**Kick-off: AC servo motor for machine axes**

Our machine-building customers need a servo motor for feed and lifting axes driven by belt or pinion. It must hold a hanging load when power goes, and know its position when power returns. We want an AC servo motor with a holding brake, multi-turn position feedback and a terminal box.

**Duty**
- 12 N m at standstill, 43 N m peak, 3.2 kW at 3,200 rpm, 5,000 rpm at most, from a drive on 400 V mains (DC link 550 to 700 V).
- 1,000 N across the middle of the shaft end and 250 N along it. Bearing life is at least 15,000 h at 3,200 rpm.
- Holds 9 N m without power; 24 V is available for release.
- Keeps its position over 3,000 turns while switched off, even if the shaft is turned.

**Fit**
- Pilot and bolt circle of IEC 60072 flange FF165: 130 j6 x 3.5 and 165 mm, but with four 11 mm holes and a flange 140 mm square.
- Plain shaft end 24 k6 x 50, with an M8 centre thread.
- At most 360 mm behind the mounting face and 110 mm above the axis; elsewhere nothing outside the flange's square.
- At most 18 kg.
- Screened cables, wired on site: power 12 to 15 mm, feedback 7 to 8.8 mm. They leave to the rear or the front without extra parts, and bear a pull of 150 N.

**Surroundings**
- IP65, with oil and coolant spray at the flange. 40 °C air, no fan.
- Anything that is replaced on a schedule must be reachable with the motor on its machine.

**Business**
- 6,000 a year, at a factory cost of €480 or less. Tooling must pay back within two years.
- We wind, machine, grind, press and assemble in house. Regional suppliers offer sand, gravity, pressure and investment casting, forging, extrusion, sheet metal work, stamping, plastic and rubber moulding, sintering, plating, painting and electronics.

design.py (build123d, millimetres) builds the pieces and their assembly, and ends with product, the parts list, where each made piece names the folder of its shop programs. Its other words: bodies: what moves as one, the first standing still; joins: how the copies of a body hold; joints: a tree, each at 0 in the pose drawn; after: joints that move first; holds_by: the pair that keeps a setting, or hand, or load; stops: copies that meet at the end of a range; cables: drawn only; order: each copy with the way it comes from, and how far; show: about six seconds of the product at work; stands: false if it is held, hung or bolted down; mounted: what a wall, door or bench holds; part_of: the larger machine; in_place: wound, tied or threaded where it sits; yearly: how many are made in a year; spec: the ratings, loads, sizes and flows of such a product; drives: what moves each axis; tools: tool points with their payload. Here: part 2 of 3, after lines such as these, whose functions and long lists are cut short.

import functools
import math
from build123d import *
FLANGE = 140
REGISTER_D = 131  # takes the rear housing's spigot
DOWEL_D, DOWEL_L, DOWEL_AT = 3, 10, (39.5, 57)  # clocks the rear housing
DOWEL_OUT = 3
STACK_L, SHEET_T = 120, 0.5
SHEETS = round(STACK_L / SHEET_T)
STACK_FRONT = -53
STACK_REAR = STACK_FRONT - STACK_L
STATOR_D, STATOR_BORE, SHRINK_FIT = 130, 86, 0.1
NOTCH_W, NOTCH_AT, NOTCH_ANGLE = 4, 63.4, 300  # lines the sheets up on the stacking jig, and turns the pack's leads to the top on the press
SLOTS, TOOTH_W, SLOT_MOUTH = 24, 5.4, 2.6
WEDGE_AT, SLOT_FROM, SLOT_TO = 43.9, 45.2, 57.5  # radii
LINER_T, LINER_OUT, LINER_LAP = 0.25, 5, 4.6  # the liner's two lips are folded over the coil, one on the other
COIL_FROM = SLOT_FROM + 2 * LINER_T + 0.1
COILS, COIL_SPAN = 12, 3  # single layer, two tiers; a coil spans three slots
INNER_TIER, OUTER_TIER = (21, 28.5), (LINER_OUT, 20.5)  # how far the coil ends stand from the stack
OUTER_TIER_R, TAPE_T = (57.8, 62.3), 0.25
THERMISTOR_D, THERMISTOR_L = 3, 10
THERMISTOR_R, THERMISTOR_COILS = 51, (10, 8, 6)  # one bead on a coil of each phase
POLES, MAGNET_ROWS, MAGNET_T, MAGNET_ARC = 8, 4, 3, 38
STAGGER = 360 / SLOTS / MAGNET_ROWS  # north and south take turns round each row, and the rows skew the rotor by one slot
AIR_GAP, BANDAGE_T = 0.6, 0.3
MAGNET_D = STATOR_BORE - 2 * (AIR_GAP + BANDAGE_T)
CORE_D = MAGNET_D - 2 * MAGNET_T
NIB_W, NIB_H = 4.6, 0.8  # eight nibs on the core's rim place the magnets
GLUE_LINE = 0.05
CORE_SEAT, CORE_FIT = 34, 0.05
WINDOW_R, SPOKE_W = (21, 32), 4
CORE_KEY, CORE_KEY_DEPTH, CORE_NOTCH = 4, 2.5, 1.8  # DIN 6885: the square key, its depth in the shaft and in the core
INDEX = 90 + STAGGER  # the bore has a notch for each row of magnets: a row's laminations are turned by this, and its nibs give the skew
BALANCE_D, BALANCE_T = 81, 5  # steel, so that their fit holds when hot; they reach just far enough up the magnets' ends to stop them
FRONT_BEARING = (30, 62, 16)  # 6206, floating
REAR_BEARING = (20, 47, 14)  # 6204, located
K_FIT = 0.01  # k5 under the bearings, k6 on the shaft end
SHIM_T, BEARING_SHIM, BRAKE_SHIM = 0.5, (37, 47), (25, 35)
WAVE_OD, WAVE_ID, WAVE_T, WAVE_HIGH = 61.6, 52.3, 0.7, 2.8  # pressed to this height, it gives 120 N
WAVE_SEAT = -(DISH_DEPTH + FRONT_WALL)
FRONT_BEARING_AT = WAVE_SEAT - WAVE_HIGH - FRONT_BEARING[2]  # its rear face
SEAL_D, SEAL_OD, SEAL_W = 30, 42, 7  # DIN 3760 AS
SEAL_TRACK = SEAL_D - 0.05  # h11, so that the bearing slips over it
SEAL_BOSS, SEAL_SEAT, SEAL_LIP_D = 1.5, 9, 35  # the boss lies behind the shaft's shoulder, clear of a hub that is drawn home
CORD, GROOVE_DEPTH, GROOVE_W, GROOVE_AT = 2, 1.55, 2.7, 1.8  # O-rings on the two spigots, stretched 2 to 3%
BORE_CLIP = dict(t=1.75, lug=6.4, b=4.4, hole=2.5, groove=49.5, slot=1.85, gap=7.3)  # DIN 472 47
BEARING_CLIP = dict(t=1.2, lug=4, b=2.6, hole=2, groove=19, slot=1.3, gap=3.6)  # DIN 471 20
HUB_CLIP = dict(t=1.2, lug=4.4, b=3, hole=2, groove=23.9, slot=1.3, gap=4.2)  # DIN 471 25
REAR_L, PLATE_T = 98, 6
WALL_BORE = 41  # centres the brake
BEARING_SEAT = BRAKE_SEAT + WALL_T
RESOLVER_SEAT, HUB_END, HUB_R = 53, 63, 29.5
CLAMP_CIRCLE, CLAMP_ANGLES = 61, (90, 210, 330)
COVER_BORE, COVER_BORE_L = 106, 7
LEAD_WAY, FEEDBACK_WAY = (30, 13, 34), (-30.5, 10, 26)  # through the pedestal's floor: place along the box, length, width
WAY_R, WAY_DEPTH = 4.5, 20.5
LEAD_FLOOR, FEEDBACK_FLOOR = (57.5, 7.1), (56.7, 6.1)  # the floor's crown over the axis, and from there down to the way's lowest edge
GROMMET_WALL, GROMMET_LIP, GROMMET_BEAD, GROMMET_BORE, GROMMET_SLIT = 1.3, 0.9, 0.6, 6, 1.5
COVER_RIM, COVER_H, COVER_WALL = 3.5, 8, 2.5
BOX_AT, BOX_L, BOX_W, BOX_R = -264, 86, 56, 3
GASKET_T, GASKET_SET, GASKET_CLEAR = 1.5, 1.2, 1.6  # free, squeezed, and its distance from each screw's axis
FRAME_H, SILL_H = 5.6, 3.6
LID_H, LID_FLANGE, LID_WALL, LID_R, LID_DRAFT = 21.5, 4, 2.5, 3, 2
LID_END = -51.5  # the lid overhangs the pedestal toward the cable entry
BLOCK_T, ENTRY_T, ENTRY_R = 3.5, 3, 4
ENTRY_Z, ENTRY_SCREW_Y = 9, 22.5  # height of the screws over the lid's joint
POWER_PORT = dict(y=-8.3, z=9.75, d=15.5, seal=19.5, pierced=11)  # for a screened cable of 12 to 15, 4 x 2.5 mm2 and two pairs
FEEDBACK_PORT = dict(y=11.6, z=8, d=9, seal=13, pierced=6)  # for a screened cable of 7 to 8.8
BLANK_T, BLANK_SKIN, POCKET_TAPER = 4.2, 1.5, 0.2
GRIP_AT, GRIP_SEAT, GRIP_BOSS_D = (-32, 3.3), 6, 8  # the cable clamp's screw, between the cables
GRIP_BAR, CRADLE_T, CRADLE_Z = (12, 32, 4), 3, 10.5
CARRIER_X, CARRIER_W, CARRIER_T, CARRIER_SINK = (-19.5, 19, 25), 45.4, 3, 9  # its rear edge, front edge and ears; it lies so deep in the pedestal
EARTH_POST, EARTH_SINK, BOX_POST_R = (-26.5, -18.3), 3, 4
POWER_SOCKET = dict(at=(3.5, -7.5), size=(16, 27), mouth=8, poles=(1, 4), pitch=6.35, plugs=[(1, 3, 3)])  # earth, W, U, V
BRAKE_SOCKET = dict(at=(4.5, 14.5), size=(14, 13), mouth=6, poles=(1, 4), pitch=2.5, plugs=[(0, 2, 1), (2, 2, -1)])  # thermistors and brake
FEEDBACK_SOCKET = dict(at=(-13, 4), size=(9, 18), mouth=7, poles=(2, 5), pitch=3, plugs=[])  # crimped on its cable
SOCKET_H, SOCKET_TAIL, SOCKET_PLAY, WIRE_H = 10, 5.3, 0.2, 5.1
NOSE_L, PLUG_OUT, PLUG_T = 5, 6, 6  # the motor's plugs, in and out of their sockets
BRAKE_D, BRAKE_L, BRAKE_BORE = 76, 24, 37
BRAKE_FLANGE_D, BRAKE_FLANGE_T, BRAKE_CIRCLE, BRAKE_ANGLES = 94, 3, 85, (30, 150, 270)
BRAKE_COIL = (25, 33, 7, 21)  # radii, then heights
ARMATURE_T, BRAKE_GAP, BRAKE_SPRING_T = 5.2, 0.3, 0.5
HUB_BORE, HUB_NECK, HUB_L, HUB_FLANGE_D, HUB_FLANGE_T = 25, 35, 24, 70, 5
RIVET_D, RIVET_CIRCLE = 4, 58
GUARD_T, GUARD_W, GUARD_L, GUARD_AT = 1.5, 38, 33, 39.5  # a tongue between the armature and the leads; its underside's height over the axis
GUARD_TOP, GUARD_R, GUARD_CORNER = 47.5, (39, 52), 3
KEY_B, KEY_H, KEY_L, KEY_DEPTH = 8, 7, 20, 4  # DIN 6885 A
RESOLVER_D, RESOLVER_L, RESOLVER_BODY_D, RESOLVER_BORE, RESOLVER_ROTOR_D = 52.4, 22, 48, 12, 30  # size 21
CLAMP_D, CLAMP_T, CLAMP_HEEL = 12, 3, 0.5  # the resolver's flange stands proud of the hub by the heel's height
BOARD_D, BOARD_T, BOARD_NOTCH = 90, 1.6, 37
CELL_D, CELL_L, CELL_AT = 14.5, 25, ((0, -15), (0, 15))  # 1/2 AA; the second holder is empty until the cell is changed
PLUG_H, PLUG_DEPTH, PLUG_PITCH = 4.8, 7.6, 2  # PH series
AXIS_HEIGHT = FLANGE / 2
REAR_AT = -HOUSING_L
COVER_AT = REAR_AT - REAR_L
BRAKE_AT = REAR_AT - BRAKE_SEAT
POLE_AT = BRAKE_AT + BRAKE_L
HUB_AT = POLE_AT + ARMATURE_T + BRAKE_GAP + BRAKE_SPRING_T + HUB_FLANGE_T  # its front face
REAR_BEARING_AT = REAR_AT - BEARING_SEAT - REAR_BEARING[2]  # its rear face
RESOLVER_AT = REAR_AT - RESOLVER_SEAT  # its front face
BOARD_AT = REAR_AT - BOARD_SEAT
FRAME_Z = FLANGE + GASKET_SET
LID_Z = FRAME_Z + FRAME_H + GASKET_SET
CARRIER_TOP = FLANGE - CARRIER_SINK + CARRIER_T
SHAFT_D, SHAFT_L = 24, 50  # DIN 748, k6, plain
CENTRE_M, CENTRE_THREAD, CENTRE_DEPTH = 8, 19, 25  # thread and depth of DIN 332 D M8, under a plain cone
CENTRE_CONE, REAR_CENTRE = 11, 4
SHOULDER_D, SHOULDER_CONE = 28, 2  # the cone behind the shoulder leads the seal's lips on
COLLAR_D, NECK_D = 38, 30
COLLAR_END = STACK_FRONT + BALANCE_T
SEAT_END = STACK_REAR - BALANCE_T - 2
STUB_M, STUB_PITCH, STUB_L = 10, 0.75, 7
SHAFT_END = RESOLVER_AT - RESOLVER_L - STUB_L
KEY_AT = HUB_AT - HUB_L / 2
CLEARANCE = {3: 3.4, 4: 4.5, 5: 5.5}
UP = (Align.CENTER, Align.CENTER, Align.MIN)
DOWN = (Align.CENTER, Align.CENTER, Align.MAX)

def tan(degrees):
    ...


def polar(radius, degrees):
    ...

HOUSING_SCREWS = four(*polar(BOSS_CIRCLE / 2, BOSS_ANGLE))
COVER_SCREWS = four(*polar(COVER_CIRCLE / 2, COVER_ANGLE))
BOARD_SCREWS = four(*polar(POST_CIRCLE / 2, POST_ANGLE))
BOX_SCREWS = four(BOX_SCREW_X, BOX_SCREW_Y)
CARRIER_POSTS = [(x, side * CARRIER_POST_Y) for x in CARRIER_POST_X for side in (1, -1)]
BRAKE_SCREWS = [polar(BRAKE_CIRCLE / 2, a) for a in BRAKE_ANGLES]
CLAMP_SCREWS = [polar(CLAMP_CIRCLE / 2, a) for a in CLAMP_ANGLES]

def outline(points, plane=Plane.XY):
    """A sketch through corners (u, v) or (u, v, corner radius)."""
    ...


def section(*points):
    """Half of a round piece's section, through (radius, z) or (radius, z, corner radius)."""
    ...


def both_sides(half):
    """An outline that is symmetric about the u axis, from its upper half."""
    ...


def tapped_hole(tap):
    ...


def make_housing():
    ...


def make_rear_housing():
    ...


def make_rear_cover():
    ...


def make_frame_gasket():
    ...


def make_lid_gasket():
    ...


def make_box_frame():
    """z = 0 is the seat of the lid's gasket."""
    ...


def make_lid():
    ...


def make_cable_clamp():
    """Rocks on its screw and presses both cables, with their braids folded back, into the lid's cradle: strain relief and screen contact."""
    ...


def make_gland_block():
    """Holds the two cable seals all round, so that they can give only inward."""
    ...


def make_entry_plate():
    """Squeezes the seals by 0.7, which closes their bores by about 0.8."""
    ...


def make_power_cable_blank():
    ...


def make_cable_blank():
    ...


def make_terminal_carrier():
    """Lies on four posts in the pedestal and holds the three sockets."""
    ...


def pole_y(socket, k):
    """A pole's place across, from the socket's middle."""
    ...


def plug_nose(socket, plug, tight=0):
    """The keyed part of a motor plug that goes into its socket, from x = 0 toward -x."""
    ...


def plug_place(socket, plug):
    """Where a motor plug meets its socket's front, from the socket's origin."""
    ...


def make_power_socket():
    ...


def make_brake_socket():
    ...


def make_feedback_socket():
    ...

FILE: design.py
def motor_plug(socket, k):
    """Crimped on its leads at the bench; small enough to pass the lead way and its grommet."""
    plug = socket["plugs"][k]
    with BuildPart() as housing:
        Box(PLUG_OUT, plug[1] * socket["pitch"] - 0.2, PLUG_T, align=(Align.MIN, Align.CENTER, Align.CENTER))
        add(plug_nose(socket, plug, tight=0.04))
    return housing.part


def make_winding_plug():
    return motor_plug(POWER_SOCKET, 0)


def make_thermistor_plug():
    return motor_plug(BRAKE_SOCKET, 0)


def make_brake_plug():
    return motor_plug(BRAKE_SOCKET, 1)


def way_outline(way, grow):
    _, length, width = way
    with BuildSketch() as hole:
        RectangleRounded(length + 2 * grow, width + 2 * grow, WAY_R + grow)
    return hole.sketch


def grommet(way, floor, bore=None):
    """Lines a way through the pedestal's floor: its lip lies on the floor, at z = 0, and its bead catches under it. With a bore, a skin shuts it round one cable, and a slit in the skin lets that cable's plug through."""
    grip = floor[1]
    with BuildPart() as liner:
        extrude(way_outline(way, GROMMET_LIP), GROMMET_WALL, dir=(0, 0, 1))
        extrude(way_outline(way, 0), grip, dir=(0, 0, -1))
        extrude(Plane.XY.offset(-grip) * way_outline(way, GROMMET_BEAD), 1.4, dir=(0, 0, -1), taper=25)
        extrude(Plane.XY.offset(0 if bore else GROMMET_WALL) * way_outline(way, -GROMMET_WALL), 2 * grip, dir=(0, 0, -1), mode=Mode.SUBTRACT)
        if bore:
            with BuildSketch():
                Circle(bore / 2)
                SlotOverall(way[2] - 2 * GROMMET_WALL - 0.6, GROMMET_SLIT, rotation=90)
            extrude(amount=GROMMET_WALL, mode=Mode.SUBTRACT)
    return liner.part


def make_lead_grommet():
    return grommet(LEAD_WAY, LEAD_FLOOR)


def make_feedback_grommet():
    return grommet(FEEDBACK_WAY, FEEDBACK_FLOOR, GROMMET_BORE)


def make_earth_lug():
    with BuildPart() as lug:
        with BuildSketch():
            Circle(8.5 / 2)
            Rectangle(7.6, 3.4, align=(Align.MIN, Align.CENTER))
            Circle(4.3 / 2, mode=Mode.SUBTRACT)
        extrude(amount=0.8)
        with BuildSketch(Plane.YZ.offset(7)):
            with Locations((0, 2.1)):
                Circle(2)
        extrude(amount=6)
    return lug.part


def make_lock_washer():
    with BuildPart() as washer:
        with BuildSketch():
            Circle(7.6 / 2)
            Circle(4.1 / 2, mode=Mode.SUBTRACT)
            Rectangle(5, 0.6, align=(Align.MIN, Align.CENTER), mode=Mode.SUBTRACT)
        extrude(amount=0.9)
    return washer.part


# ================================================================ stator
def slot_half_width(r, inset=0):
    """Between teeth with parallel flanks."""
    return r * tan(180 / SLOTS) - (TOOTH_W / 2 + inset) / math.cos(math.pi / SLOTS)


def slot_outline():
    """One slot, on +x: its mouth, the wedge's seat and the room for the coil."""
    return both_sides([(STATOR_BORE / 2 - 1, SLOT_MOUTH / 2), (WEDGE_AT, SLOT_MOUTH / 2), (WEDGE_AT, slot_half_width(SLOT_FROM) - 1), (SLOT_FROM, slot_half_width(SLOT_FROM)), (SLOT_TO, slot_half_width(SLOT_TO), 1.5)])


def slot_inside(inset, start):
    """The coil's room, so much inside the iron."""
    return both_sides([(start, slot_half_width(start, inset)), (SLOT_TO - inset, slot_half_width(SLOT_TO - inset, inset), 1.5 - inset)])


def notch_outline():
    """The stacking notch, on +x."""
    return both_sides([(NOTCH_AT, NOTCH_W / 2, 0.3), (STATOR_D / 2 + 1.5, NOTCH_W / 2, 0.3)])


def make_stator_lamination():
    with BuildPart() as lamination:
        with BuildSketch():
            Circle((STATOR_D + SHRINK_FIT) / 2)
            Circle(STATOR_BORE / 2, mode=Mode.SUBTRACT)
            with PolarLocations(0, SLOTS, 180 / SLOTS):
                add(outline(slot_outline()), mode=Mode.SUBTRACT)
            add(outline(notch_outline()), rotation=NOTCH_ANGLE, mode=Mode.SUBTRACT)
        extrude(amount=SHEET_T)
    return lamination.part


def make_slot_liner():
    """Goes in open; its lips are folded shut over the coil before the wedge follows."""
    with BuildPart() as liner:
        with BuildSketch():
            add(outline(slot_inside(0.02, SLOT_FROM + 0.05)))
            add(outline(slot_inside(0.02 + LINER_T, SLOT_FROM - 1)), mode=Mode.SUBTRACT)
            for side, r in ((1, SLOT_FROM + 0.05), (-1, COIL_FROM - 0.02 - LINER_T)):
                root = side * slot_half_width(r, LINER_T / 2)
                add(outline([(r, root), (r + LINER_T, root), (r + LINER_T, -side * LINER_LAP / 2), (r, -side * LINER_LAP / 2)][::side]))
        extrude(amount=STACK_L / 2 + LINER_OUT, both=True)
    return liner.part


WEDGE = both_sides([(WEDGE_AT + 0.05, slot_half_width(SLOT_FROM) - 1.05), (SLOT_FROM, slot_half_width(SLOT_FROM) - 0.1)])
WEDGE_L = STACK_L + 2 * LINER_OUT


def make_slot_wedge():
    with BuildPart() as wedge:
        extrude(outline(WEDGE), WEDGE_L / 2, both=True)
    return wedge.part


def coil(reach, radii):
    """A coil of 12 turns about +x: two sides in their slots, and two ends that arch over the slots between them."""
    # wire, lacing and the paper between the phases are one solid
    half, (near, far) = COIL_SPAN * 180 / SLOTS, reach
    side = outline(slot_inside(0.04 + LINER_T, COIL_FROM))
    span = half + 4.9
    with BuildPart() as wound:
        for way in (1, -1):
            extrude(Rot(0, 0, way * half) * side, STACK_L / 2 + far - 2, both=True)
            z0, z1 = way * (STACK_L / 2 + near), way * (STACK_L / 2 + far)
            arch = section((radii[0], z0, 1.8), (radii[1], z0, 1.8), (radii[1], z1, 2.2), (radii[0], z1, 2.2))
            revolve(Rot(0, 0, -span) * arch, Axis.Z, 2 * span)
            if radii[0] > SLOT_TO:  # the outer tier is bent outward to its arch
                knee = section((SLOT_TO - 6, z0 + way), (radii[1] - 1, z0 + way), (radii[1] - 1, z1 - way), (SLOT_TO - 6, z1 - way, 1))
                for end in (1, -1):
                    revolve(Rot(0, 0, end * half - 3.5) * knee, Axis.Z, 7)
    return wound.part


def make_inner_coil():
    return coil(INNER_TIER, (SLOT_FROM + 0.02, SLOT_TO))


def make_outer_coil():
    return coil(OUTER_TIER, OUTER_TIER_R)


def make_coil_tape():
    """Insulates the coil ends from the housing."""
    return ring(2 * OUTER_TIER_R[1], 2 * (OUTER_TIER_R[1] + TAPE_T), OUTER_TIER[1] - OUTER_TIER[0])


def make_thermistor():
    with BuildPart() as bead:
        Cylinder(THERMISTOR_D / 2, THERMISTOR_L)
        fillet(bead.edges().filter_by(GeomType.CIRCLE), 0.8)
    return bead.part


# ================================================================ rotor
def shaft_profile():
    """The shaft's outline (radius, z), from its end to the resolver's stub, without the circlip grooves."""
    r, seal, front, collar, seat = (SHAFT_D + K_FIT) / 2, SEAL_TRACK / 2, (FRONT_BEARING[0] + K_FIT) / 2, COLLAR_D / 2, (CORE_SEAT + CORE_FIT) / 2
    neck, hub, rear, stub, thread = NECK_D / 2, HUB_BORE / 2, (REAR_BEARING[0] + K_FIT) / 2, RESOLVER_BORE / 2 - 0.01, STUB_M / 2
    start, shoulder, nut = WAVE_SEAT - 1, REAR_AT - BEARING_SEAT, RESOLVER_AT - RESOLVER_L
    return [(r - 1, SHAFT_L), (r, SHAFT_L - 1), (r, 0), (SHOULDER_D / 2, 0), (seal, -SHOULDER_CONE), (seal, start), (front, start - 1), (front, FRONT_BEARING_AT), (collar - 0.5, FRONT_BEARING_AT), (collar, FRONT_BEARING_AT - 0.5),
            (collar, COLLAR_END), (seat, COLLAR_END), (seat, SEAT_END + 1.5), (seat - 0.5, SEAT_END), (neck, SEAT_END), (neck, HUB_AT + SHIM_T), (hub, HUB_AT + SHIM_T), (hub, shoulder + 0.3), (hub - 0.3, shoulder),
            (rear, shoulder), (rear, RESOLVER_AT + 0.8), (rear - 0.4, RESOLVER_AT), (stub, RESOLVER_AT), (stub, nut + 1), (stub - 0.5, nut + 0.5), (thread, nut + 0.5), (thread, SHAFT_END + 0.6), (thread - 0.6, SHAFT_END)]


# grooves: front edge, width, diameter
SHAFT_GROOVES = [(HUB_AT - HUB_L - SHIM_T + 0.05, HUB_CLIP["slot"], HUB_CLIP["groove"]), (REAR_BEARING_AT + 0.05, BEARING_CLIP["slot"], BEARING_CLIP["groove"]), (RESOLVER_AT - RESOLVER_L + 0.5, 1.5, STUB_M - 1.2)]
LONG_KEYWAY = (STACK_FRONT, STACK_REAR)


def make_shaft():
    with BuildPart() as shaft:
        revolve(section((0, SHAFT_L), *shaft_profile(), (0, SHAFT_END)), Axis.Z)
        for z, width, d in SHAFT_GROOVES:
            revolve(section((d / 2, z), (20, z), (20, z - width), (d / 2, z - width)), Axis.Z, mode=Mode.SUBTRACT)
        # centre holes: tapped in front, plain behind
        with Locations((0, 0, SHAFT_L)):
            add(tapped_hole((CENTRE_M, CENTRE_THREAD, CENTRE_DEPTH)), mode=Mode.SUBTRACT)
            Cone(0, CENTRE_CONE / 2, CENTRE_CONE / 2 / tan(30), align=DOWN, mode=Mode.SUBTRACT)
        with Locations((0, 0, SHAFT_END)):
            Cone(REAR_CENTRE / 2, 0, REAR_CENTRE / 2 / tan(30), align=UP, mode=Mode.SUBTRACT)
        # keyways, on +y: for the core and for the brake's hub
        for r, middle, length, width in ((CORE_SEAT / 2 - CORE_KEY_DEPTH, sum(LONG_KEYWAY) / 2, STACK_L + CORE_KEY, CORE_KEY), (HUB_BORE / 2 - KEY_DEPTH, KEY_AT, KEY_L, KEY_B)):
            with BuildSketch(Plane(origin=(0, r, middle), x_dir=(0, 0, 1), z_dir=(0, 1, 0))):
                SlotOverall(length, width)
            extrude(amount=6, mode=Mode.SUBTRACT)
    return shaft.part


def rotor_window():
    """One of the windows between the spokes, on +x."""
    inner, outer = WINDOW_R
    side = lambda r: r * tan(180 / POLES) - SPOKE_W / 2 / math.cos(math.pi / POLES)
    return [(outer, 0, 20), *[(r, way * side(r), 2.5) for r, way in ((outer - 1.8, 1), (inner, 1), (inner, -1), (outer - 1.8, -1))]]


def core_notch():
    """A notch for the core's key, on +x."""
    return both_sides([(CORE_SEAT / 2 - 1, CORE_KEY / 2 + 0.01, 0.25), (CORE_SEAT / 2 + CORE_NOTCH, CORE_KEY / 2 + 0.01, 0.25)])


CORE_NOTCH_ANGLES = [90 - row * INDEX for row in range(MAGNET_ROWS)]


def make_rotor_lamination():
    """Punched from the slug that falls out of the stator's lamination."""
    with BuildPart() as lamination:
        with BuildSketch():
            Circle(CORE_D / 2)
            with PolarLocations(0, POLES, 180 / POLES):
                add(outline(both_sides([(CORE_D / 2 + NIB_H, NIB_W / 2, 0.25), (CORE_D / 2 - 1, NIB_W / 2)])))
                add(outline(rotor_window()), mode=Mode.SUBTRACT)
            Circle(CORE_SEAT / 2, mode=Mode.SUBTRACT)
            for angle in CORE_NOTCH_ANGLES:
                add(outline(core_notch()), rotation=angle, mode=Mode.SUBTRACT)
        extrude(amount=SHEET_T)
    return lamination.part


def make_core_key():
    with BuildPart() as key:
        Box(STACK_L, CORE_KEY, CORE_KEY, align=UP)
        chamfer(key.edges(), 0.25)
    return key.part


def make_balancing_plate():
    r, bore = BALANCE_D / 2, CORE_SEAT / 2
    with BuildPart() as plate:
        revolve(section((bore + 0.5, 0), (r - 0.5, 0), (r, 0.5), (r, BALANCE_T - 0.5), (r - 0.5, BALANCE_T), (bore + 0.5, BALANCE_T), (bore, BALANCE_T - 0.5), (bore, 0.5)), Axis.Z)
    return plate.part


def make_magnet():
    inner, outer, length = CORE_D / 2 + GLUE_LINE, MAGNET_D / 2, STACK_L / MAGNET_ROWS - 0.2
    with BuildPart() as magnet:
        revolve(Rot(0, 0, -MAGNET_ARC / 2) * section((inner, -length / 2), (outer, -length / 2), (outer, length / 2), (inner, length / 2)), Axis.Z, MAGNET_ARC)
    return magnet.part


def ring(bore, outside, length):
    with BuildPart() as tube:
        Cylinder(outside / 2, length, align=UP)
        Cylinder(bore / 2, length, align=UP, mode=Mode.SUBTRACT)
    return tube.part


def make_bandage():
    return ring(MAGNET_D, MAGNET_D + 2 * BANDAGE_T, STACK_L)


# ================================================================ bearings, rings and seals
def bearing_inner(bore, outside, width):
    r, land = bore / 2, bore / 2 + 0.16 * (outside - bore)
    with BuildPart() as inner:
        revolve(section((r, 0, 1), (land, 0), (land, width), (r, width, 1)), Axis.Z)
        with Locations((0, 0, width / 2)):
            Torus((bore + outside) / 4, 0.14 * (outside - bore) + 0.03, mode=Mode.SUBTRACT)  # the raceway
    return inner.part


def bearing_outer(bore, outside, width):
    """The outer ring, with its shields and its row of balls."""
    r, land, shield = outside / 2, outside / 2 - 0.14 * (outside - bore), bore / 2 + 0.16 * (outside - bore) + 0.3
    with BuildPart() as outer:
        revolve(section((shield, 0.5), (land, 0.5), (land, 0), (r, 0, 1), (r, width, 1), (land, width), (land, width - 0.5), (shield, width - 0.5),
                        (shield, width - 1.3), (land, width - 1.3), (land, 1.3), (shield, 1.3)), Axis.Z)
        with Locations((0, 0, width / 2)):
            Torus((bore + outside) / 4, 0.14 * (outside - bore))  # balls and cage as one ring
    return outer.part


def make_front_bearing_inner():
    return bearing_inner(*FRONT_BEARING)


def make_front_bearing_outer():
    return bearing_outer(*FRONT_BEARING)


def make_rear_bearing_inner():
    return bearing_inner(*REAR_BEARING)


def make_rear_bearing_outer():
    return bearing_outer(*REAR_BEARING)


def wave_edge(radius):
    wave = (WAVE_HIGH - WAVE_T) / 2
    return Edge.make_spline([(*polar(radius, a), wave + wave * math.cos(math.radians(3 * a))) for a in range(0, 360, 10)], periodic=True)


def make_wave_washer():
    with BuildPart() as washer:
        extrude(Face.make_surface_from_curves(wave_edge(WAVE_ID / 2), wave_edge(WAVE_OD / 2)), amount=WAVE_T, dir=(0, 0, 1))
    return washer.part


def make_shaft_seal():
    """DIN 3760 AS. Its air side lies on z = 0 and faces the motor, the sprung lip faces the machine's oil and spray, and grease is packed between the two lips."""
    r, h, w = SEAL_TRACK / 2, (SEAL_OD - SEAL_TRACK) / 2, SEAL_W
    case = [(0.93, 0), (1, 0.1), (1, 0.9), (0.93, 1), (0.76, 1), (0.72, 0.95), (0.72, 0.28)]
    lip = [(0.3, 0.28), (0.25, 0.42), (0.3, 0.56), (0.41, 0.6), (0.41, 0.72), (0.3, 0.76), (0.36, 0.8), (0.36, 0.88), (0.3, 0.95), (0.23, 0.95), (0, 0.72), (0.205, 0.28), (0.21, 0.18), (0, 0.1), (0, 0.04), (0.22, 0)]
    with BuildPart() as seal:
        revolve(section(*[(r + a * h, b * w) for a, b in case], *[(r + a * w, b * w) for a, b in lip]), Axis.Z)
    return seal.part


def o_ring(bore):
    """Stretched onto its groove's floor, with its cord still round: a bore of that diameter squeezes it by 22%."""
    with BuildPart() as seal:
        Torus(bore / 2 - GROOVE_DEPTH + CORD / 2, CORD / 2)
    return seal.part


def make_housing_o_ring():
    return o_ring(REGISTER_D)


def make_cover_o_ring():
    return o_ring(COVER_BORE)


def make_bore_circlip():
    t, lug, b, hole, groove, _, gap = BORE_CLIP.values()
    outer = groove / 2
    reach, across = outer - lug + hole, gap / 2 + hole
    turn = math.asin(across / reach)
    with BuildPart() as clip:
        with BuildSketch() as flat:
            Circle(outer + b)
            with Locations((0, -0.2 * b)):
                Circle(outer - 0.8 * b, mode=Mode.SUBTRACT)
            with Locations(Rot(0, 0, math.degrees(turn))):
                with Locations((-gap / 4, -outer)):
                    Rectangle(2 * hole + gap / 2, 2 * lug)
            mirror(about=Plane.YZ)
            Circle(outer, mode=Mode.INTERSECT)
            Rectangle(gap, 2 * outer, align=(Align.CENTER, Align.MAX), mode=Mode.SUBTRACT)
            fillet(flat.vertices(), 0.2 * b)
            with Locations(*[(side * across, -reach * math.cos(turn)) for side in (-1, 1)]):
                Circle(hole / 2, mode=Mode.SUBTRACT)
        extrude(amount=t)
    return clip.part


def shaft_circlip(t, lug, b, hole, groove, slot, gap):
    inner, across = groove / 2, gap / 2 + 2
    with BuildPart() as clip:
        with BuildSketch() as flat:
            with Locations((0, 0.2 * b)):
                Circle(inner + 0.8 * b)
            with Locations((-across, -0.6 * inner), (across, -0.6 * inner)):
                Rectangle(4, inner + lug, align=(Align.CENTER, Align.MAX))
            Circle(inner + lug, mode=Mode.INTERSECT)
            Circle(inner, mode=Mode.SUBTRACT)
            Rectangle(gap, inner + 2 * lug, align=(Align.CENTER, Align.MAX), mode=Mode.SUBTRACT)
            fillet(flat.vertices(), 0.15 * b)
            down = math.sqrt((inner + lug - hole) ** 2 - across**2)
            with Locations((-across, -down), (across, -down)):
                Circle(hole / 2, mode=Mode.SUBTRACT)
        extrude(amount=t)
    return clip.part


def make_bearing_circlip():
    return shaft_circlip(**BEARING_CLIP)


def make_hub_circlip():
    return shaft_circlip(**HUB_CLIP)


def make_key():
    with BuildPart() as key:
        with BuildSketch():
            SlotOverall(KEY_L, KEY_B)
        extrude(amount=KEY_H)
        chamfer(key.faces().sort_by(Axis.Z)[0].edges() + key.faces().sort_by(Axis.Z)[-1].edges(), 0.3)
    return key.part


def make_dowel():
    with BuildPart() as pin:
        Cylinder(DOWEL_D / 2, DOWEL_L, align=UP)
        chamfer(pin.edges().filter_by(GeomType.CIRCLE), 0.1 * DOWEL_D)
    return pin.part


def make_brake_shim():
    return ring(BRAKE_SHIM[0] + 0.06, BRAKE_SHIM[1], SHIM_T)


def make_bearing_shim():
    return ring(BEARING_SHIM[0], BEARING_SHIM[1] - 0.06, SHIM_T)


# ================================================================ brake
def make_brake_body():
    """Two pole rings with the permanent magnet between them; z = 0 is its mounting face."""
    r0, r1, z0, z1 = BRAKE_COIL
    bore, spigot = BRAKE_BORE / 2, WALL_BORE / 2 - 0.02
    with BuildPart() as body:
        revolve(section((bore, -2), (spigot - 0.4, -2), (spigot, -1.6), (spigot, 0), (BRAKE_FLANGE_D / 2, 0), (BRAKE_FLANGE_D / 2, BRAKE_FLANGE_T), (BRAKE_D / 2, BRAKE_FLANGE_T), (BRAKE_D / 2, BRAKE_L),
                        (r1 - 2, BRAKE_L), (r1 - 2, z1), (r1, z1), (r1, z0), (r0, z0), (r0, z1), (r0 + 2, z1), (r0 + 2, BRAKE_L), (bore + 3, BRAKE_L), (bore + 3, 3), (bore, 3)), Axis.Z)
        with Locations(*BRAKE_SCREWS):
            Cylinder(CLEARANCE[4] / 2, BRAKE_FLANGE_T, align=UP, mode=Mode.SUBTRACT)
    return body.part


def make_brake_coil():
    r0, r1, z0, z1 = BRAKE_COIL
    return ring(2 * r0, 2 * r1, z1 - z0)


def make_brake_armature():
    return ring(HUB_NECK + 0.1, BRAKE_D, ARMATURE_T)


def make_brake_spring():
    """The flat spring that is riveted to hub and armature in turn, with the hub's three rivets."""
    # it lies flat, without the armature's three rivets, which bend it by the gap
    with BuildPart() as spring:
        with BuildSketch():
            Circle(HUB_FLANGE_D / 2)
            Circle(HUB_NECK / 2 + 5, mode=Mode.SUBTRACT)
            with PolarLocations(RIVET_CIRCLE / 2, 3):
                Circle(RIVET_D / 2, mode=Mode.SUBTRACT)
        extrude(amount=BRAKE_SPRING_T)
        with Locations((0, 0, BRAKE_SPRING_T)):
            with PolarLocations(RIVET_CIRCLE / 2, 3, 60):
                Cylinder(RIVET_D / 2, HUB_FLANGE_T, align=UP)
                with Locations((0, 0, HUB_FLANGE_T)):
                    Cone(RIVET_D * 0.8, RIVET_D * 0.6, 1, align=UP)
    return spring.part


def make_brake_hub():
    """z = 0 is its front face."""
    bore = HUB_BORE / 2 + 0.01
    with BuildPart() as hub:
        revolve(section((bore + 0.6, 0), (HUB_FLANGE_D / 2, 0), (HUB_FLANGE_D / 2, -HUB_FLANGE_T), (HUB_NECK / 2, -HUB_FLANGE_T), (HUB_NECK / 2, -HUB_L), (bore, -HUB_L), (bore, -0.6)), Axis.Z)
        Box(KEY_B + 0.02, HUB_BORE / 2 + 3.3, HUB_L, align=(Align.CENTER, Align.MIN, Align.MAX), mode=Mode.SUBTRACT)
        with Locations((0, 0, -HUB_FLANGE_T)):
            with PolarLocations(RIVET_CIRCLE / 2, 3):
                Cylinder(RIVET_D, HUB_FLANGE_T, align=UP, mode=Mode.SUBTRACT)  # room for the armature's rivets
            with PolarLocations(RIVET_CIRCLE / 2, 3, 60):
                Cylinder(RIVET_D / 2, HUB_FLANGE_T, align=UP, mode=Mode.SUBTRACT)
    return hub.part


GUARD_BEND = GUARD_AT + 2 * GUARD_T  # where the tongue leaves the flat; the bend's inner radius is one thickness


def guard_outline(end, corner=0):
    """The guard in the flat: an arch over the brake's body, with a notch for each screw and its tongue down to y = end."""
    x, (inner, outer), ear, slot = GUARD_W / 2, GUARD_R, BRAKE_ANGLES[0], CLEARANCE[4] / 2
    at_ear = lambda u, v, r: (*polar(math.hypot(u, v), ear + math.degrees(math.atan2(v, u))), r)
    notch = [at_ear(inner, slot, 0.8), *[at_ear(BRAKE_CIRCLE / 2 + slot, side * slot, slot - 0.01) for side in (1, -1)], at_ear(inner, -slot, 0.8)]
    half = [(x, end, corner), (x, GUARD_BEND + 1.2, 0.9), (x + 2, GUARD_BEND + 1.2, 0.9), (x + 2, math.sqrt(inner**2 - (x + 2) ** 2), 1), (*polar(inner, ear + 14), 10), *notch,
            (*polar(inner, ear - 10), 2), (*polar(outer - 2, ear - 10), 3), (*polar(outer, ear + 12), 10), (x + 2, GUARD_TOP, 8)]
    return [*half, *[(-u, v, r) for u, v, r in reversed(half)]]


def make_lead_guard():
    """Lies under the brake's two upper screws, and keeps the leads off the turning armature and hub."""
    with BuildPart() as guard:
        extrude(outline(guard_outline(GUARD_BEND)), GUARD_T, dir=(0, 0, 1))
        with BuildSketch(Plane.YZ):
            with Locations((GUARD_BEND, 2 * GUARD_T)):
                Circle(2 * GUARD_T)
                Circle(GUARD_T, mode=Mode.SUBTRACT)
                Rectangle(2 * GUARD_T, 2 * GUARD_T, align=Align.MAX, mode=Mode.INTERSECT)
            with Locations((GUARD_AT, 2 * GUARD_T)):
                Rectangle(GUARD_T, GUARD_L - 2 * GUARD_T, align=Align.MIN)
        extrude(amount=GUARD_W / 2, both=True)
        fillet(guard.edges().filter_by(Axis.Y).group_by(Axis.Z)[-1], GUARD_CORNER)
    return guard.part


# ================================================================ feedback
def make_resolver_stator():
    """z = 0 is its front face."""
    r, bore, flange = RESOLVER_D / 2 - 0.01, RESOLVER_ROTOR_D / 2 + 0.3, HUB_END - RESOLVER_SEAT + CLAMP_HEEL
    with BuildPart() as stator:
        revolve(section((bore, 0), (r - 0.5, 0), (r, -0.5), (r, -flange), (RESOLVER_BODY_D / 2, -flange), (RESOLVER_BODY_D / 2, -RESOLVER_L, 1), (bore, -RESOLVER_L)), Axis.Z)
    return stator.part


def make_resolver_rotor():
    bore, r = RESOLVER_BORE / 2, RESOLVER_ROTOR_D / 2
    with BuildPart() as rotor:
        revolve(section((bore + 0.5, 0), (bore + 3.5, 0), (bore + 3.5, -2), (r, -2), (r, -10), (r - 2, -10), (r - 2, -13), (r, -13), (r, 2 - RESOLVER_L), (bore + 3.5, 2 - RESOLVER_L), (bore + 3.5, -RESOLVER_L), (bore, -RESOLVER_L), (bore, -0.5)), Axis.Z)
    return rotor.part


def make_resolver_clamp():
    """A cleat that rocks on its heel, so that its toe, toward +x, presses the resolver's flange whatever that one's height."""
    with BuildPart() as cleat:
        add(ring(3.2, CLAMP_D, CLAMP_HEEL + CLAMP_T))
        with Locations((-1.9, 0)):
            Box(CLAMP_D, CLAMP_D, CLAMP_HEEL, align=(Align.MIN, Align.CENTER, Align.MIN), mode=Mode.SUBTRACT)
    return cleat.part


def make_resolver_nut():
    with BuildPart() as nut:
        with BuildSketch():
            RegularPolygon(8, 6, major_radius=False)
            Circle(STUB_M / 2, mode=Mode.SUBTRACT)
        extrude(amount=5)
        revolve(section((0, 0), (8, 0), (9.3, 1), (9.3, 4), (8, 5), (0, 5)), Axis.Z, mode=Mode.INTERSECT)
    return nut.part


BOARD_NOTCHES = ((1, 28), (-1, 20))  # at the top for the drive's cable, at the bottom for the resolver's: side, width


def make_feedback_board():
    with BuildPart() as board:
        with BuildSketch():
            Circle(BOARD_D / 2)
            for side, width in BOARD_NOTCHES:
                with Locations((0, side * (BOARD_NOTCH + 10))):
                    RectangleRounded(width, 20, 2, mode=Mode.SUBTRACT)
            with Locations(*BOARD_SCREWS):
                Circle(3.2 / 2, mode=Mode.SUBTRACT)
        extrude(amount=BOARD_T)
    return board.part


def board_header(poles):
    """A keyed side-entry header, open toward +y, where y = 0."""
    width = (poles + 1) * PLUG_PITCH - 0.1
    with BuildPart() as header:
        Box(width, PLUG_DEPTH, PLUG_H, align=(Align.CENTER, Align.MAX, Align.MIN))
        with Locations((0, 0, 0.6)):
            Box(width - 1.2, PLUG_DEPTH - 2.5, PLUG_H - 1.2, align=(Align.CENTER, Align.MAX, Align.MIN), mode=Mode.SUBTRACT)
            Box(3, PLUG_DEPTH - 2.5, PLUG_H, align=(Align.CENTER, Align.MAX, Align.MIN), mode=Mode.SUBTRACT)
    return header.part


def board_plug(poles):
    width = (poles + 1) * PLUG_PITCH - 0.1
    with BuildPart() as plug:
        with Locations((0, 2.5 - PLUG_DEPTH, 0.6)):
            Box(width - 1.16, PLUG_DEPTH - 1, PLUG_H - 1.2, align=(Align.CENTER, Align.MIN, Align.MIN))
            Box(3, PLUG_DEPTH - 1, PLUG_H - 0.6, align=(Align.CENTER, Align.MIN, Align.MIN))  # the key
    return plug.part


def make_drive_header():
    return board_header(10)


def make_drive_plug():
    return board_plug(10)


def make_resolver_header():
    return board_header(6)


def make_resolver_plug():
    return board_plug(6)


def make_cell():
    with BuildPart() as cell:
        revolve(section((0, -CELL_L / 2), (CELL_D / 2, -CELL_L / 2, 0.5), (CELL_D / 2, CELL_L / 2 - 1, 0.5), (2.2, CELL_L / 2 - 1), (2.2, CELL_L / 2), (0, CELL_L / 2)), Axis.Z)
    return cell.part


def make_cell_holder():
    """A trough with a contact at each end, whose sides reach over the cell's middle."""
    axis = CELL_D / 2 + 1
    with BuildPart() as holder:
        Box(CELL_L + 7, CELL_D + 2.2, axis + 3, align=UP)
        with Locations((0, 0, axis)):
            Cylinder(CELL_D / 2, CELL_L, rotation=(0, 90, 0), mode=Mode.SUBTRACT)
        with Locations((8.5, 0, 4), (-8.5, 0, 4)):
            Box(8, CELL_D + 3, axis, align=UP, mode=Mode.SUBTRACT)  # room for the fingers
    return holder.part


# ================================================================ screws
PAN_HEAD = {3: (5.6, 2.4), 4: (8, 3.1), 5: (9.5, 3.7)}  # ISO 7045


def shank(m, length):
    return [(m / 2, 0), (m / 2, 0.12 * m - length), (0.38 * m, -length), (0, -length)]


def pan_screw(m, length):
    d, k = PAN_HEAD[m]
    with BuildPart() as screw:
        revolve(section((0, k), (0.3 * d, k, 0.4 * d), (d / 2, 0.6 * k, 0.3 * k), (d / 2, 0), *shank(m, length)), Axis.Z)
        for turn in (0, 90):
            extrude(Rot(0, 0, turn) * outline([(-0.3 * d, k + 0.1), (-0.08 * d, 0.3 * k), (0.08 * d, 0.3 * k), (0.3 * d, k + 0.1)], Plane.XZ), 0.06 * d, both=True, mode=Mode.SUBTRACT)
    return screw.part


def make_housing_screw():
    return pan_screw(5, 16)


def make_cover_screw():
    return pan_screw(4, 12)


def make_lid_screw():
    return pan_screw(3, 20)


def make_entry_screw():
    return pan_screw(4, 12)


def make_inner_screw():
    return pan_screw(3, 8)

def make_earth_screw():
    return pan_screw(4, 8)


def make_cable_clamp_screw():
    return pan_screw(4, 12)


def make_brake_screw():
    with BuildPart() as screw:
        revolve(section((0, 4), (3.15, 4), (3.5, 3.6), (3.5, 0), *shank(4, 12)), Axis.Z)
        with BuildSketch(Plane.XY.offset(4)):
            RegularPolygon(1.5, 6, major_radius=False)
        extrude(amount=-2.2, mode=Mode.SUBTRACT)
    return screw.part


# ================================================================ places
MOTOR = Plane(origin=(0, 0, AXIS_HEIGHT), x_dir=(0, 1, 0), z_dir=(1, 0, 0)).location


def on_axis(station, turn=0, off=(0, 0), back=False):
    """A place at a station along the axis, turned about it and set off from it; back: the piece's +z points to the rear."""
    return MOTOR * Pos(*off, station) * Rot(0, 0, turn) * Rot(0, 180 * back, 0)


def in_box(x, y, z):
    return Pos(BOX_AT + x, y, z)


def on_entry(out, y=0, z=ENTRY_Z):
    """A place so far behind the lid's end, with +z to the rear."""
    return Plane(origin=(BOX_AT + LID_END - out, y, LID_Z + z), x_dir=(0, -1, 0), z_dir=(-1, 0, 0)).location


def in_port(port):
    return on_entry((BLOCK_T - BLANK_T) / 2, port["y"], port["z"])


def in_socket(socket, k):
    return in_box(*socket["at"], CARRIER_TOP) * Pos(*plug_place(socket, socket["plugs"][k]))


STACK_MIDDLE = STACK_FRONT - STACK_L / 2
SLOT_ANGLES = [(k + 0.5) * 360 / SLOTS for k in range(SLOTS)]
COIL_ANGLES = [90 + k * 360 / COILS for k in range(COILS)]  # even ones are of the inner tier; phases U, V, W in turn
COIL_END = STACK_REAR - INNER_TIER[1]
THERMISTOR_ANGLES = [COIL_ANGLES[k] for k in THERMISTOR_COILS]
ON_BOARD = on_axis(BOARD_AT - BOARD_T, back=True)
EARTH_Z = FLANGE - EARTH_SINK
ROW_SHEETS = SHEETS // MAGNET_ROWS

if __name__ == "__main__":
    stator_lamination, rotor_lamination, liner, wedge = make_stator_lamination(), make_rotor_lamination(), make_slot_liner(), make_slot_wedge()
    inner_coil, outer_coil, magnet, plate, clamp = make_inner_coil(), make_outer_coil(), make_magnet(), make_balancing_plate(), make_resolver_clamp()
    housing_screw, cover_screw, lid_screw, entry_screw = make_housing_screw(), make_cover_screw(), make_lid_screw(), make_entry_screw()
    inner_screw, brake_screw, bead, tape, shim, holder = make_inner_screw(), make_brake_screw(), make_thermistor(), make_coil_tape(), make_brake_shim(), make_cell_holder()
    assembly = Compound(children=[
        on_axis(0) * make_housing(),  # Housing-1
        on_axis(REAR_AT) * make_rear_housing(),  # Rear housing-1
        on_axis(COVER_AT) * make_rear_cover(),  # Rear cover-1
        on_axis(REAR_AT - DOWEL_OUT, off=DOWEL_AT) * make_dowel(),  # Dowel-1
        on_axis(REAR_AT + GROOVE_AT + GROOVE_W / 2) * make_housing_o_ring(),  # Housing O-ring-1
        on_axis(COVER_AT + GROOVE_AT + GROOVE_W / 2) * make_cover_o_ring(),  # Cover O-ring-1
        *[on_axis(REAR_AT - PLATE_T, off=p, back=True) * housing_screw for p in HOUSING_SCREWS],  # Housing screw
        *[on_axis(COVER_AT - COVER_RIM, off=p, back=True) * cover_screw for p in COVER_SCREWS],  # Cover screw
        *[on_axis(STACK_FRONT - (k + 1) * SHEET_T) * stator_lamination for k in range(SHEETS)],  # Stator lamination
        *[on_axis(STACK_MIDDLE, a) * liner for a in SLOT_ANGLES],  # Slot liner
        *[on_axis(STACK_MIDDLE, a) * wedge for a in SLOT_ANGLES],  # Slot wedge
        *[on_axis(STACK_MIDDLE, a) * inner_coil for a in COIL_ANGLES[::2]],  # Inner winding
        *[on_axis(STACK_MIDDLE, a) * outer_coil for a in COIL_ANGLES[1::2]],  # Outer winding
        *[on_axis(z) * tape for z in (STACK_FRONT + OUTER_TIER[0], STACK_REAR - OUTER_TIER[1])],  # Coil tape
        *[on_axis(COIL_END - THERMISTOR_D / 2, a) * Pos(THERMISTOR_R, 0) * Rot(90, 0, 0) * bead for a in THERMISTOR_ANGLES],  # Thermistor
        on_axis(0) * make_shaft(),  # Shaft-1
        *[on_axis(z) * plate for z in (STACK_FRONT, STACK_REAR - BALANCE_T)],  # Balancing plate
        Pos(STACK_MIDDLE, 0, AXIS_HEIGHT + CORE_SEAT / 2 - CORE_KEY_DEPTH) * make_core_key(),  # Core key-1
        *[on_axis(STACK_FRONT - (k + 1) * SHEET_T, k // ROW_SHEETS * INDEX) * rotor_lamination for k in range(SHEETS)],  # Rotor lamination
        *[on_axis(STACK_FRONT - (row + 0.5) * STACK_L / MAGNET_ROWS, pole * 360 / POLES + row * STAGGER) * magnet for row in range(MAGNET_ROWS) for pole in range(POLES)],  # Magnet
        on_axis(STACK_REAR) * make_bandage(),  # Bandage-1
        on_axis(FRONT_BEARING_AT) * make_front_bearing_inner(),  # Front bearing inner ring-1
        on_axis(FRONT_BEARING_AT) * make_front_bearing_outer(),  # Front bearing outer ring-1
        on_axis(REAR_BEARING_AT) * make_rear_bearing_inner(),  # Rear bearing inner ring-1
        on_axis(REAR_BEARING_AT) * make_rear_bearing_outer(),  # Rear bearing outer ring-1
        on_axis(WAVE_SEAT - WAVE_HIGH) * make_wave_washer(),  # Wave washer-1
        on_axis(-SEAL_SEAT) * make_shaft_seal(),  # Shaft seal-1
        on_axis(REAR_BEARING_AT - SHIM_T) * make_bearing_shim(),  # Bearing shim-1
        on_axis(REAR_BEARING_AT - SHIM_T - BORE_CLIP["t"]) * make_bore_circlip(),  # Bore circlip-1
        on_axis(REAR_BEARING_AT - BEARING_CLIP["t"]) * make_bearing_circlip(),  # Bearing circlip-1
        *[on_axis(z) * shim for z in (HUB_AT, HUB_AT - HUB_L - SHIM_T)],  # Brake shim
        on_axis(HUB_AT - HUB_L - SHIM_T - HUB_CLIP["t"]) * make_hub_circlip(),  # Hub circlip-1
        Pos(KEY_AT, 0, AXIS_HEIGHT + HUB_BORE / 2 - KEY_DEPTH) * make_key(),  # Key-1
        on_axis(BRAKE_AT) * make_brake_body(),  # Brake body-1
        on_axis(BRAKE_AT + BRAKE_COIL[2]) * make_brake_coil(),  # Brake coil-1
        on_axis(POLE_AT) * make_brake_armature(),  # Brake armature-1
        on_axis(HUB_AT - HUB_FLANGE_T - BRAKE_SPRING_T) * make_brake_spring(),  # Brake spring-1
        on_axis(HUB_AT) * make_brake_hub(),  # Brake hub-1
        on_axis(BRAKE_AT + BRAKE_FLANGE_T) * make_lead_guard(),  # Lead guard-1
        *[on_axis(BRAKE_AT + BRAKE_FLANGE_T + under, off=p) * brake_screw for p, under in zip(BRAKE_SCREWS, (GUARD_T, GUARD_T, 0))],  # Brake screw
        on_axis(RESOLVER_AT) * make_resolver_stator(),  # Resolver stator-1
        on_axis(RESOLVER_AT) * make_resolver_rotor(),  # Resolver rotor-1
        on_axis(RESOLVER_AT - RESOLVER_L, back=True) * make_resolver_nut(),  # Resolver nut-1
        *[on_axis(REAR_AT - HUB_END, a, p, back=True) * clamp for a, p in zip(CLAMP_ANGLES, CLAMP_SCREWS)],  # Resolver clamp
        *[on_axis(REAR_AT - HUB_END - CLAMP_HEEL - CLAMP_T, off=p, back=True) * inner_screw for p in CLAMP_SCREWS],  # Clamp screw
        on_axis(BOARD_AT, back=True) * make_feedback_board(),  # Feedback board-1
        *[on_axis(BOARD_AT - BOARD_T, off=p, back=True) * inner_screw for p in BOARD_SCREWS],  # Board screw
        ON_BOARD * Pos(0, BOARD_NOTCH - 1) * make_drive_header(),  # Drive header-1
        ON_BOARD * Pos(0, BOARD_NOTCH - 1) * make_drive_plug(),  # Drive plug-1
        ON_BOARD * Pos(0, 1 - BOARD_NOTCH) * Rot(0, 0, 180) * make_resolver_header(),  # Resolver header-1
        ON_BOARD * Pos(0, 1 - BOARD_NOTCH) * Rot(0, 0, 180) * make_resolver_plug(),  # Resolver plug-1
        *[ON_BOARD * Pos(*p) * holder for p in CELL_AT],  # Cell holder
        ON_BOARD * Pos(*CELL_AT[0], CELL_D / 2 + 1) * Rot(0, 90, 0) * make_cell(),  # Cell-1
        in_box(LEAD_WAY[0], 0, AXIS_HEIGHT + LEAD_FLOOR[0]) * make_lead_grommet(),  # Lead grommet-1
        in_box(FEEDBACK_WAY[0], 0, AXIS_HEIGHT + FEEDBACK_FLOOR[0]) * make_feedback_grommet(),  # Feedback grommet-1
        in_box(0, 0, FLANGE - CARRIER_SINK) * make_terminal_carrier(),  # Terminal carrier-1
        *[in_box(*p, CARRIER_TOP) * inner_screw for p in CARRIER_POSTS],  # Carrier screw
        in_box(*POWER_SOCKET["at"], CARRIER_TOP) * make_power_socket(),  # Power socket-1
        in_box(*BRAKE_SOCKET["at"], CARRIER_TOP) * make_brake_socket(),  # Brake socket-1
        in_box(*FEEDBACK_SOCKET["at"], CARRIER_TOP) * make_feedback_socket(),  # Feedback socket-1
        in_socket(POWER_SOCKET, 0) * make_winding_plug(),  # Winding plug-1
        in_socket(BRAKE_SOCKET, 0) * make_thermistor_plug(),  # Thermistor plug-1
        in_socket(BRAKE_SOCKET, 1) * make_brake_plug(),  # Brake plug-1
        in_box(*EARTH_POST, EARTH_Z) * make_earth_lug(),  # Earth lug-1
        in_box(*EARTH_POST, EARTH_Z + 0.8) * make_lock_washer(),  # Lock washer-1
        in_box(*EARTH_POST, EARTH_Z + 1.7) * make_earth_screw(),  # Earth screw-1
        in_box(0, 0, FLANGE - (GASKET_T - GASKET_SET) / 2) * make_frame_gasket(),  # Frame gasket-1
        in_box(0, 0, FRAME_Z + FRAME_H) * make_box_frame(),  # Box frame-1
        in_box(0, 0, LID_Z - (GASKET_T + GASKET_SET) / 2) * make_lid_gasket(),  # Lid gasket-1
        in_box(0, 0, LID_Z) * make_lid(),  # Lid-1
        in_box(GRIP_AT[0], 0, LID_Z + GRIP_SEAT - GRIP_BAR[2]) * make_cable_clamp(),  # Cable clamp-1
        in_box(*GRIP_AT, LID_Z + GRIP_SEAT - GRIP_BAR[2]) * Rot(180, 0, 0) * make_cable_clamp_screw(),  # Cable clamp screw-1
        *[in_box(*p, LID_Z + LID_FLANGE) * lid_screw for p in BOX_SCREWS],  # Lid screw
        on_entry(0) * make_gland_block(),  # Gland block-1
        in_port(POWER_PORT) * make_power_cable_blank(),  # Power cable blank-1
        in_port(FEEDBACK_PORT) * make_cable_blank(),  # Cable blank-1
        on_entry(BLOCK_T) * make_entry_plate(),  # Entry plate-1
        *[on_entry(BLOCK_T + ENTRY_T, y) * entry_screw for y in (ENTRY_SCREW_Y, -ENTRY_SCREW_Y)],  # Entry screw
    ])


def copies(name, count):
    return [f"{name}-{k + 1}" for k in range(count)]


def point(station, across, up):
    """In the product's frame, from a station and a place about the axis."""
    return [round(station, 2), round(across, 2), round(AXIS_HEIGHT + up, 2)]


def lead(d, finish, *stops):
    """A lead that lies still: each stop is (station, across, up, direction)."""
    return {"d": d, "finish": finish, "through": [["stator", point(*s[:3]), [round(v, 3) for v in s[3]]] for s in stops]}


def link(start, end, lane):
    """A sleeved link from one coil to another, tied round the outside of the rear coil ends."""
    first, last, x = COIL_ANGLES[start] + 17, COIL_ANGLES[start] + (end - start) % COILS * 360 / COILS - 17, STACK_REAR - OUTER_TIER[1] - 1.3 - 2.45 * lane
    def stop(angle, coil=None):
        r, station = (60, x) if coil is None else (60, STACK_REAR - OUTER_TIER[1]) if coil % 2 else (SLOT_TO, x)
        return (station, *polar(r, angle), (0, *polar(1, angle + 90)))
    return lead(2.4, "yellow plastic", stop(first, start), stop((first + last) / 2), stop(last, end))


TO_FRONT, TO_REAR, UPWARD = (1, 0, 0), (-1, 0, 0), (0, 0, 1)
WIRES = CARRIER_TOP + WIRE_H - AXIS_HEIGHT  # where the leads enter the sockets, over the axis
OVER_GUARD, LEAD_BEND = 45, 12
WAY_AT = BOX_AT + LEAD_WAY[0] - 0.5


def pole(socket, k, side=1, out=PLUG_OUT):
    """Where a lead ends: on the back of a motor plug, or with side = -1 on the socket's own rear face."""
    return BOX_AT + socket["at"][0] + side * (socket["size"][0] / 2 + out), socket["at"][1] + pole_y(socket, k), WIRES


def on_coils(angle, r, d, way):
    """A stop on the face of the rear coil ends, to which the lead is laced; way: 1 toward greater angles."""
    return COIL_END - d / 2, *polar(r, angle), (0, *polar(way, angle + 90))


def to_plug(y, end):
    """Over the guard and up the lead way, to a plug."""
    return (WAY_AT + LEAD_BEND, y, OVER_GUARD, TO_REAR), (WAY_AT, y, OVER_GUARD + LEAD_BEND, UPWARD), (*end, TO_REAR)


def phase_lead(k, finish, start):
    end = pole(POWER_SOCKET, k)
    return lead(3.4, finish, start, *to_plug(end[1], end))


def bead_end(k, way):
    """The end of a thermistor's bead."""
    angle = THERMISTOR_ANGLES[k]
    (x, y), (u, v) = polar(THERMISTOR_R, angle), polar(way * THERMISTOR_L / 2, angle + 90)
    return COIL_END - THERMISTOR_D / 2, x + u, y + v, (0, *polar(1, angle + 90))


def thermistor_lead(k, r, *start):
    return lead(1.4, "white plastic", *start, on_coils(66, r, 1.4, 1), *to_plug(8 + 2 * k, pole(BRAKE_SOCKET, k)))


def brake_lead(k, finish):
    """Leaves the brake's body beside the guard."""
    x, y, end = WAY_AT + 2 * (k - 1), GUARD_W / 2 + 4, pole(BRAKE_SOCKET, k)
    return lead(1.4, finish, (x, y, math.sqrt((BRAKE_D / 2) ** 2 - y**2), UPWARD), (x, y, OVER_GUARD - 6, UPWARD), (x, y - 5.5, OVER_GUARD - 0.5, (0, -1, 0)),
                (x, y - 11, OVER_GUARD + 5, UPWARD), (x, y - 11, OVER_GUARD + LEAD_BEND, UPWARD), (*end, TO_REAR))


PLUG_AT = BOARD_AT - BOARD_T - PLUG_H / 2
PLUG_END = BOARD_NOTCH + 0.5

# Electrics. The drive, its fuses, its contactor and the stop button stand in the cabinet; the wiring ends at the three sockets.
#   U, V, W: from the drive's 550 to 700 V link, 13 A at standstill, 59 A for under a second; power socket 2 to 4, by the winding plug and 2.5 mm2 leads to four coils in series each, in star; 48 turns a phase give 1.05 N m/A
#   earth: power socket 1, by a 2.5 mm2 lead with a ring end to the earth screw on the rear housing's bare post; bare joint faces and pads take it on to housing, cover, frame and lid, and the cable clamp to both screens
#   brake: 24 V, 0.7 A from the drive's brake output, which the stop circuit drops; brake socket 3 (+) and 4 (-), by the brake plug
#   thermistors: one in each phase, in series, to the drive's temperature input, which cuts the torque at 150 C; brake socket 1 and 2, by the thermistor plug
#   feedback: 8 V, 30 mA, data lines, excitation, sine and cosine; feedback socket, by a ten-core cable to the board, and a six-core one on to the resolver
#   turn counter: 5 V from the board's regulator, or 3.6 V from the cell while the drive is off; each of the two holders has its own 1 k and diode, which keep a cell from being charged
cables = [
    phase_lead(1, "black plastic", on_coils(126, 51, 3.4, -1)), phase_lead(2, "brown plastic", (COIL_END, *polar(51, 95), TO_REAR)), phase_lead(3, "grey plastic", on_coils(54, 51, 3.4, 1)),
    *[link((first + 3 * k) % COILS, (first + 3 * k + 3) % COILS, lane) for lane, first in enumerate((0, 2, 10)) for k in range(3)],
    link(7, 9, 3), link(9, 11, 3),  # the star point
    thermistor_lead(0, 54.5, bead_end(0, 1)),
    *[lead(1.4, "white plastic", bead_end(k + 1, 1), bead_end(k, -1)) for k in (0, 1)],
    thermistor_lead(1, 56.5, (*bead_end(2, -1)[:3], (0, -1, 0)), on_coils(262, 61, 5, 1), *[on_coils(a, 56.5, 1.4, 1) for a in (290, 335, 20)]),
    brake_lead(2, "red plastic"), brake_lead(3, "blue plastic"),
    lead(3.4, "green plastic", (BOX_AT + EARTH_POST[0] + 13, EARTH_POST[1], WIRES, TO_FRONT), (*pole(POWER_SOCKET, 0, -1, 0), TO_FRONT)),
    lead(3, "grey plastic", (PLUG_AT + 19, 0, -RESOLVER_BODY_D / 2, (0, 0, -1)), (PLUG_AT + 19, 0, -PLUG_END, (0, 0, -1)), (PLUG_AT + 9.5, 0, -PLUG_END - 9.5, TO_REAR), (PLUG_AT, 0, -PLUG_END, UPWARD)),
    lead(4.5, "grey plastic", (PLUG_AT, 0, PLUG_END, UPWARD), (BOX_AT + FEEDBACK_WAY[0] - 0.8, 0, WIRES - 14.5, (0.05, 0, 1)), (*pole(FEEDBACK_SOCKET, 1, -1, 0), TO_FRONT)),
]

STATOR_SHEETS, ROTOR_SHEETS = copies("Stator lamination", SHEETS), copies("Rotor lamination", SHEETS)
LINERS, WEDGES, MAGNETS = copies("Slot liner", SLOTS), copies("Slot wedge", SLOTS), copies("Magnet", POLES * MAGNET_ROWS)
WINDINGS = [name for pair in zip(copies("Inner winding", COILS // 2), copies("Outer winding", COILS // 2)) for name in pair]
THERMISTORS = copies("Thermistor", len(THERMISTOR_COILS))
COIL_SLOTS = [(name, (SLOTS // 4 + 2 * k + side) % SLOTS) for k, name in enumerate(WINDINGS) for side in (1, 1 - COIL_SPAN)]
BRAKE = "permanent-magnet holding brake 11 N m, 24 V 0.7 A, bore 25, 76 x 37"
RESOLVER = "frameless resolver size 21, 7 V 38 mA, bore 12, 52.4 x 22"
WIRE = "enamelled copper wire 0.95, grade 2, class F, 12 turns of four in hand"
BLACK = "black gloss paint"  # the motor is sprayed whole, over joints and screw heads; each piece lists its own coat


def made(folder, material, finish, **more):
    return {"folder": folder, "material": material, "finish": finish, **more}


def bought(name, material, finish, grams, **more):
    return {"bought": name, "material": material, "finish": finish, "grams": grams, **more}


def put(names, way, travel):
    return {"put": [names] if isinstance(names, str) else list(names), "from": list(way), "travel": travel}


product = {
    "name": "AC servo motor, 140 flange, 12 N m, with holding brake and multiturn resolver",
    "yearly": 6000,
    "pieces": {
        "Housing": made("housing", "aluminium A356", BLACK),
        "Rear housing": made("rear_housing", "aluminium A380", BLACK),
        "Rear cover": made("rear_cover", "aluminium A380", BLACK),
        "Box frame": made("box_frame", "aluminium A380", BLACK),
        "Lid": made("lid", "aluminium A380", BLACK),
        "Gland block": made("gland_block", "aluminium A380", BLACK),
        "Entry plate": made("entry_plate", "aluminium A380", BLACK),
        "Cable clamp": made("cable_clamp", "structural steel S355", "zinc steel"),
        "Lead guard": made("lead_guard", "aluminium 5052-H32", "aluminium"),
        "Power cable blank": made("power_cable_blank", "rubber NBR", "black rubber"),
        "Cable blank": made("cable_blank", "rubber NBR", "black rubber"),
        "Lead grommet": made("lead_grommet", "rubber FKM", "black rubber"),
        "Feedback grommet": made("feedback_grommet", "rubber FKM", "black rubber"),
        "Frame gasket": made("frame_gasket", "rubber NBR", "black rubber"),
        "Lid gasket": made("lid_gasket", "rubber NBR", "black rubber"),
        "Terminal carrier": made("terminal_carrier", "PA6-GF30 V0", "grey plastic"),
        "Stator lamination": made("stator_lamination", "electrical steel M400-50A", "dark grey steel"),
        "Rotor lamination": made("rotor_lamination", "electrical steel M400-50A", "dark grey steel"),
        "Slot wedge": made("slot_wedge", "phenolic laminate", "brown plastic"),
        "Shaft": made("shaft", "steel C45", "bright steel"),
        "Balancing plate": made("balancing_plate", "steel C45", "bright steel"),
        "Feedback board": made("feedback_board", "FR4", "green"),
        "Slot liner": bought("aramid paper slot liner 0.25, folded, 130 long", "aramid paper", "white plastic", 1.3),
        # wire and tapes are bought on the reel and wound by the maker; each is listed as it lies when wound
        "Inner winding": bought(WIRE, "copper", "copper", 127),
        "Outer winding": bought(WIRE + ", short", "copper", "copper", 120),
        "Coil tape": bought("glass cloth tape 0.25 x 16, class F", "glass fibre tape", "white plastic", 2.4),
        "Thermistor": bought("PTC winding thermistor 150 C, DIN 44082, sleeved bead 3 x 10", "ceramic in PTFE", "white plastic", 0.3),
        "Magnet": bought("arc magnet NdFeB N35SH, 84.2 x 78.2 x 29.8, 38 deg", "neodymium", "nickel", 17.9),
        "Bandage": bought("glass fibre banding tape 0.1, epoxy impregnated, three layers", "glass fibre tape", "#d8cf9a plastic", 17),
        "Front bearing inner ring": bought("ball bearing 6206-2Z C3, 30 x 62 x 16", "bearing steel 100Cr6", "bright steel", 60),
        "Front bearing outer ring": bought("ball bearing 6206-2Z C3, 30 x 62 x 16", "bearing steel 100Cr6", "bright steel", 140),
        "Rear bearing inner ring": bought("ball bearing 6204-2Z C3, 20 x 47 x 14", "bearing steel 100Cr6", "bright steel", 32),
        "Rear bearing outer ring": bought("ball bearing 6204-2Z C3, 20 x 47 x 14", "bearing steel 100Cr6", "bright steel", 78),
        "Wave washer": bought("wave spring washer for bearing 6206, 61.6 x 52.3 x 0.7, 120 N", "spring steel", "bright steel", 4.6),
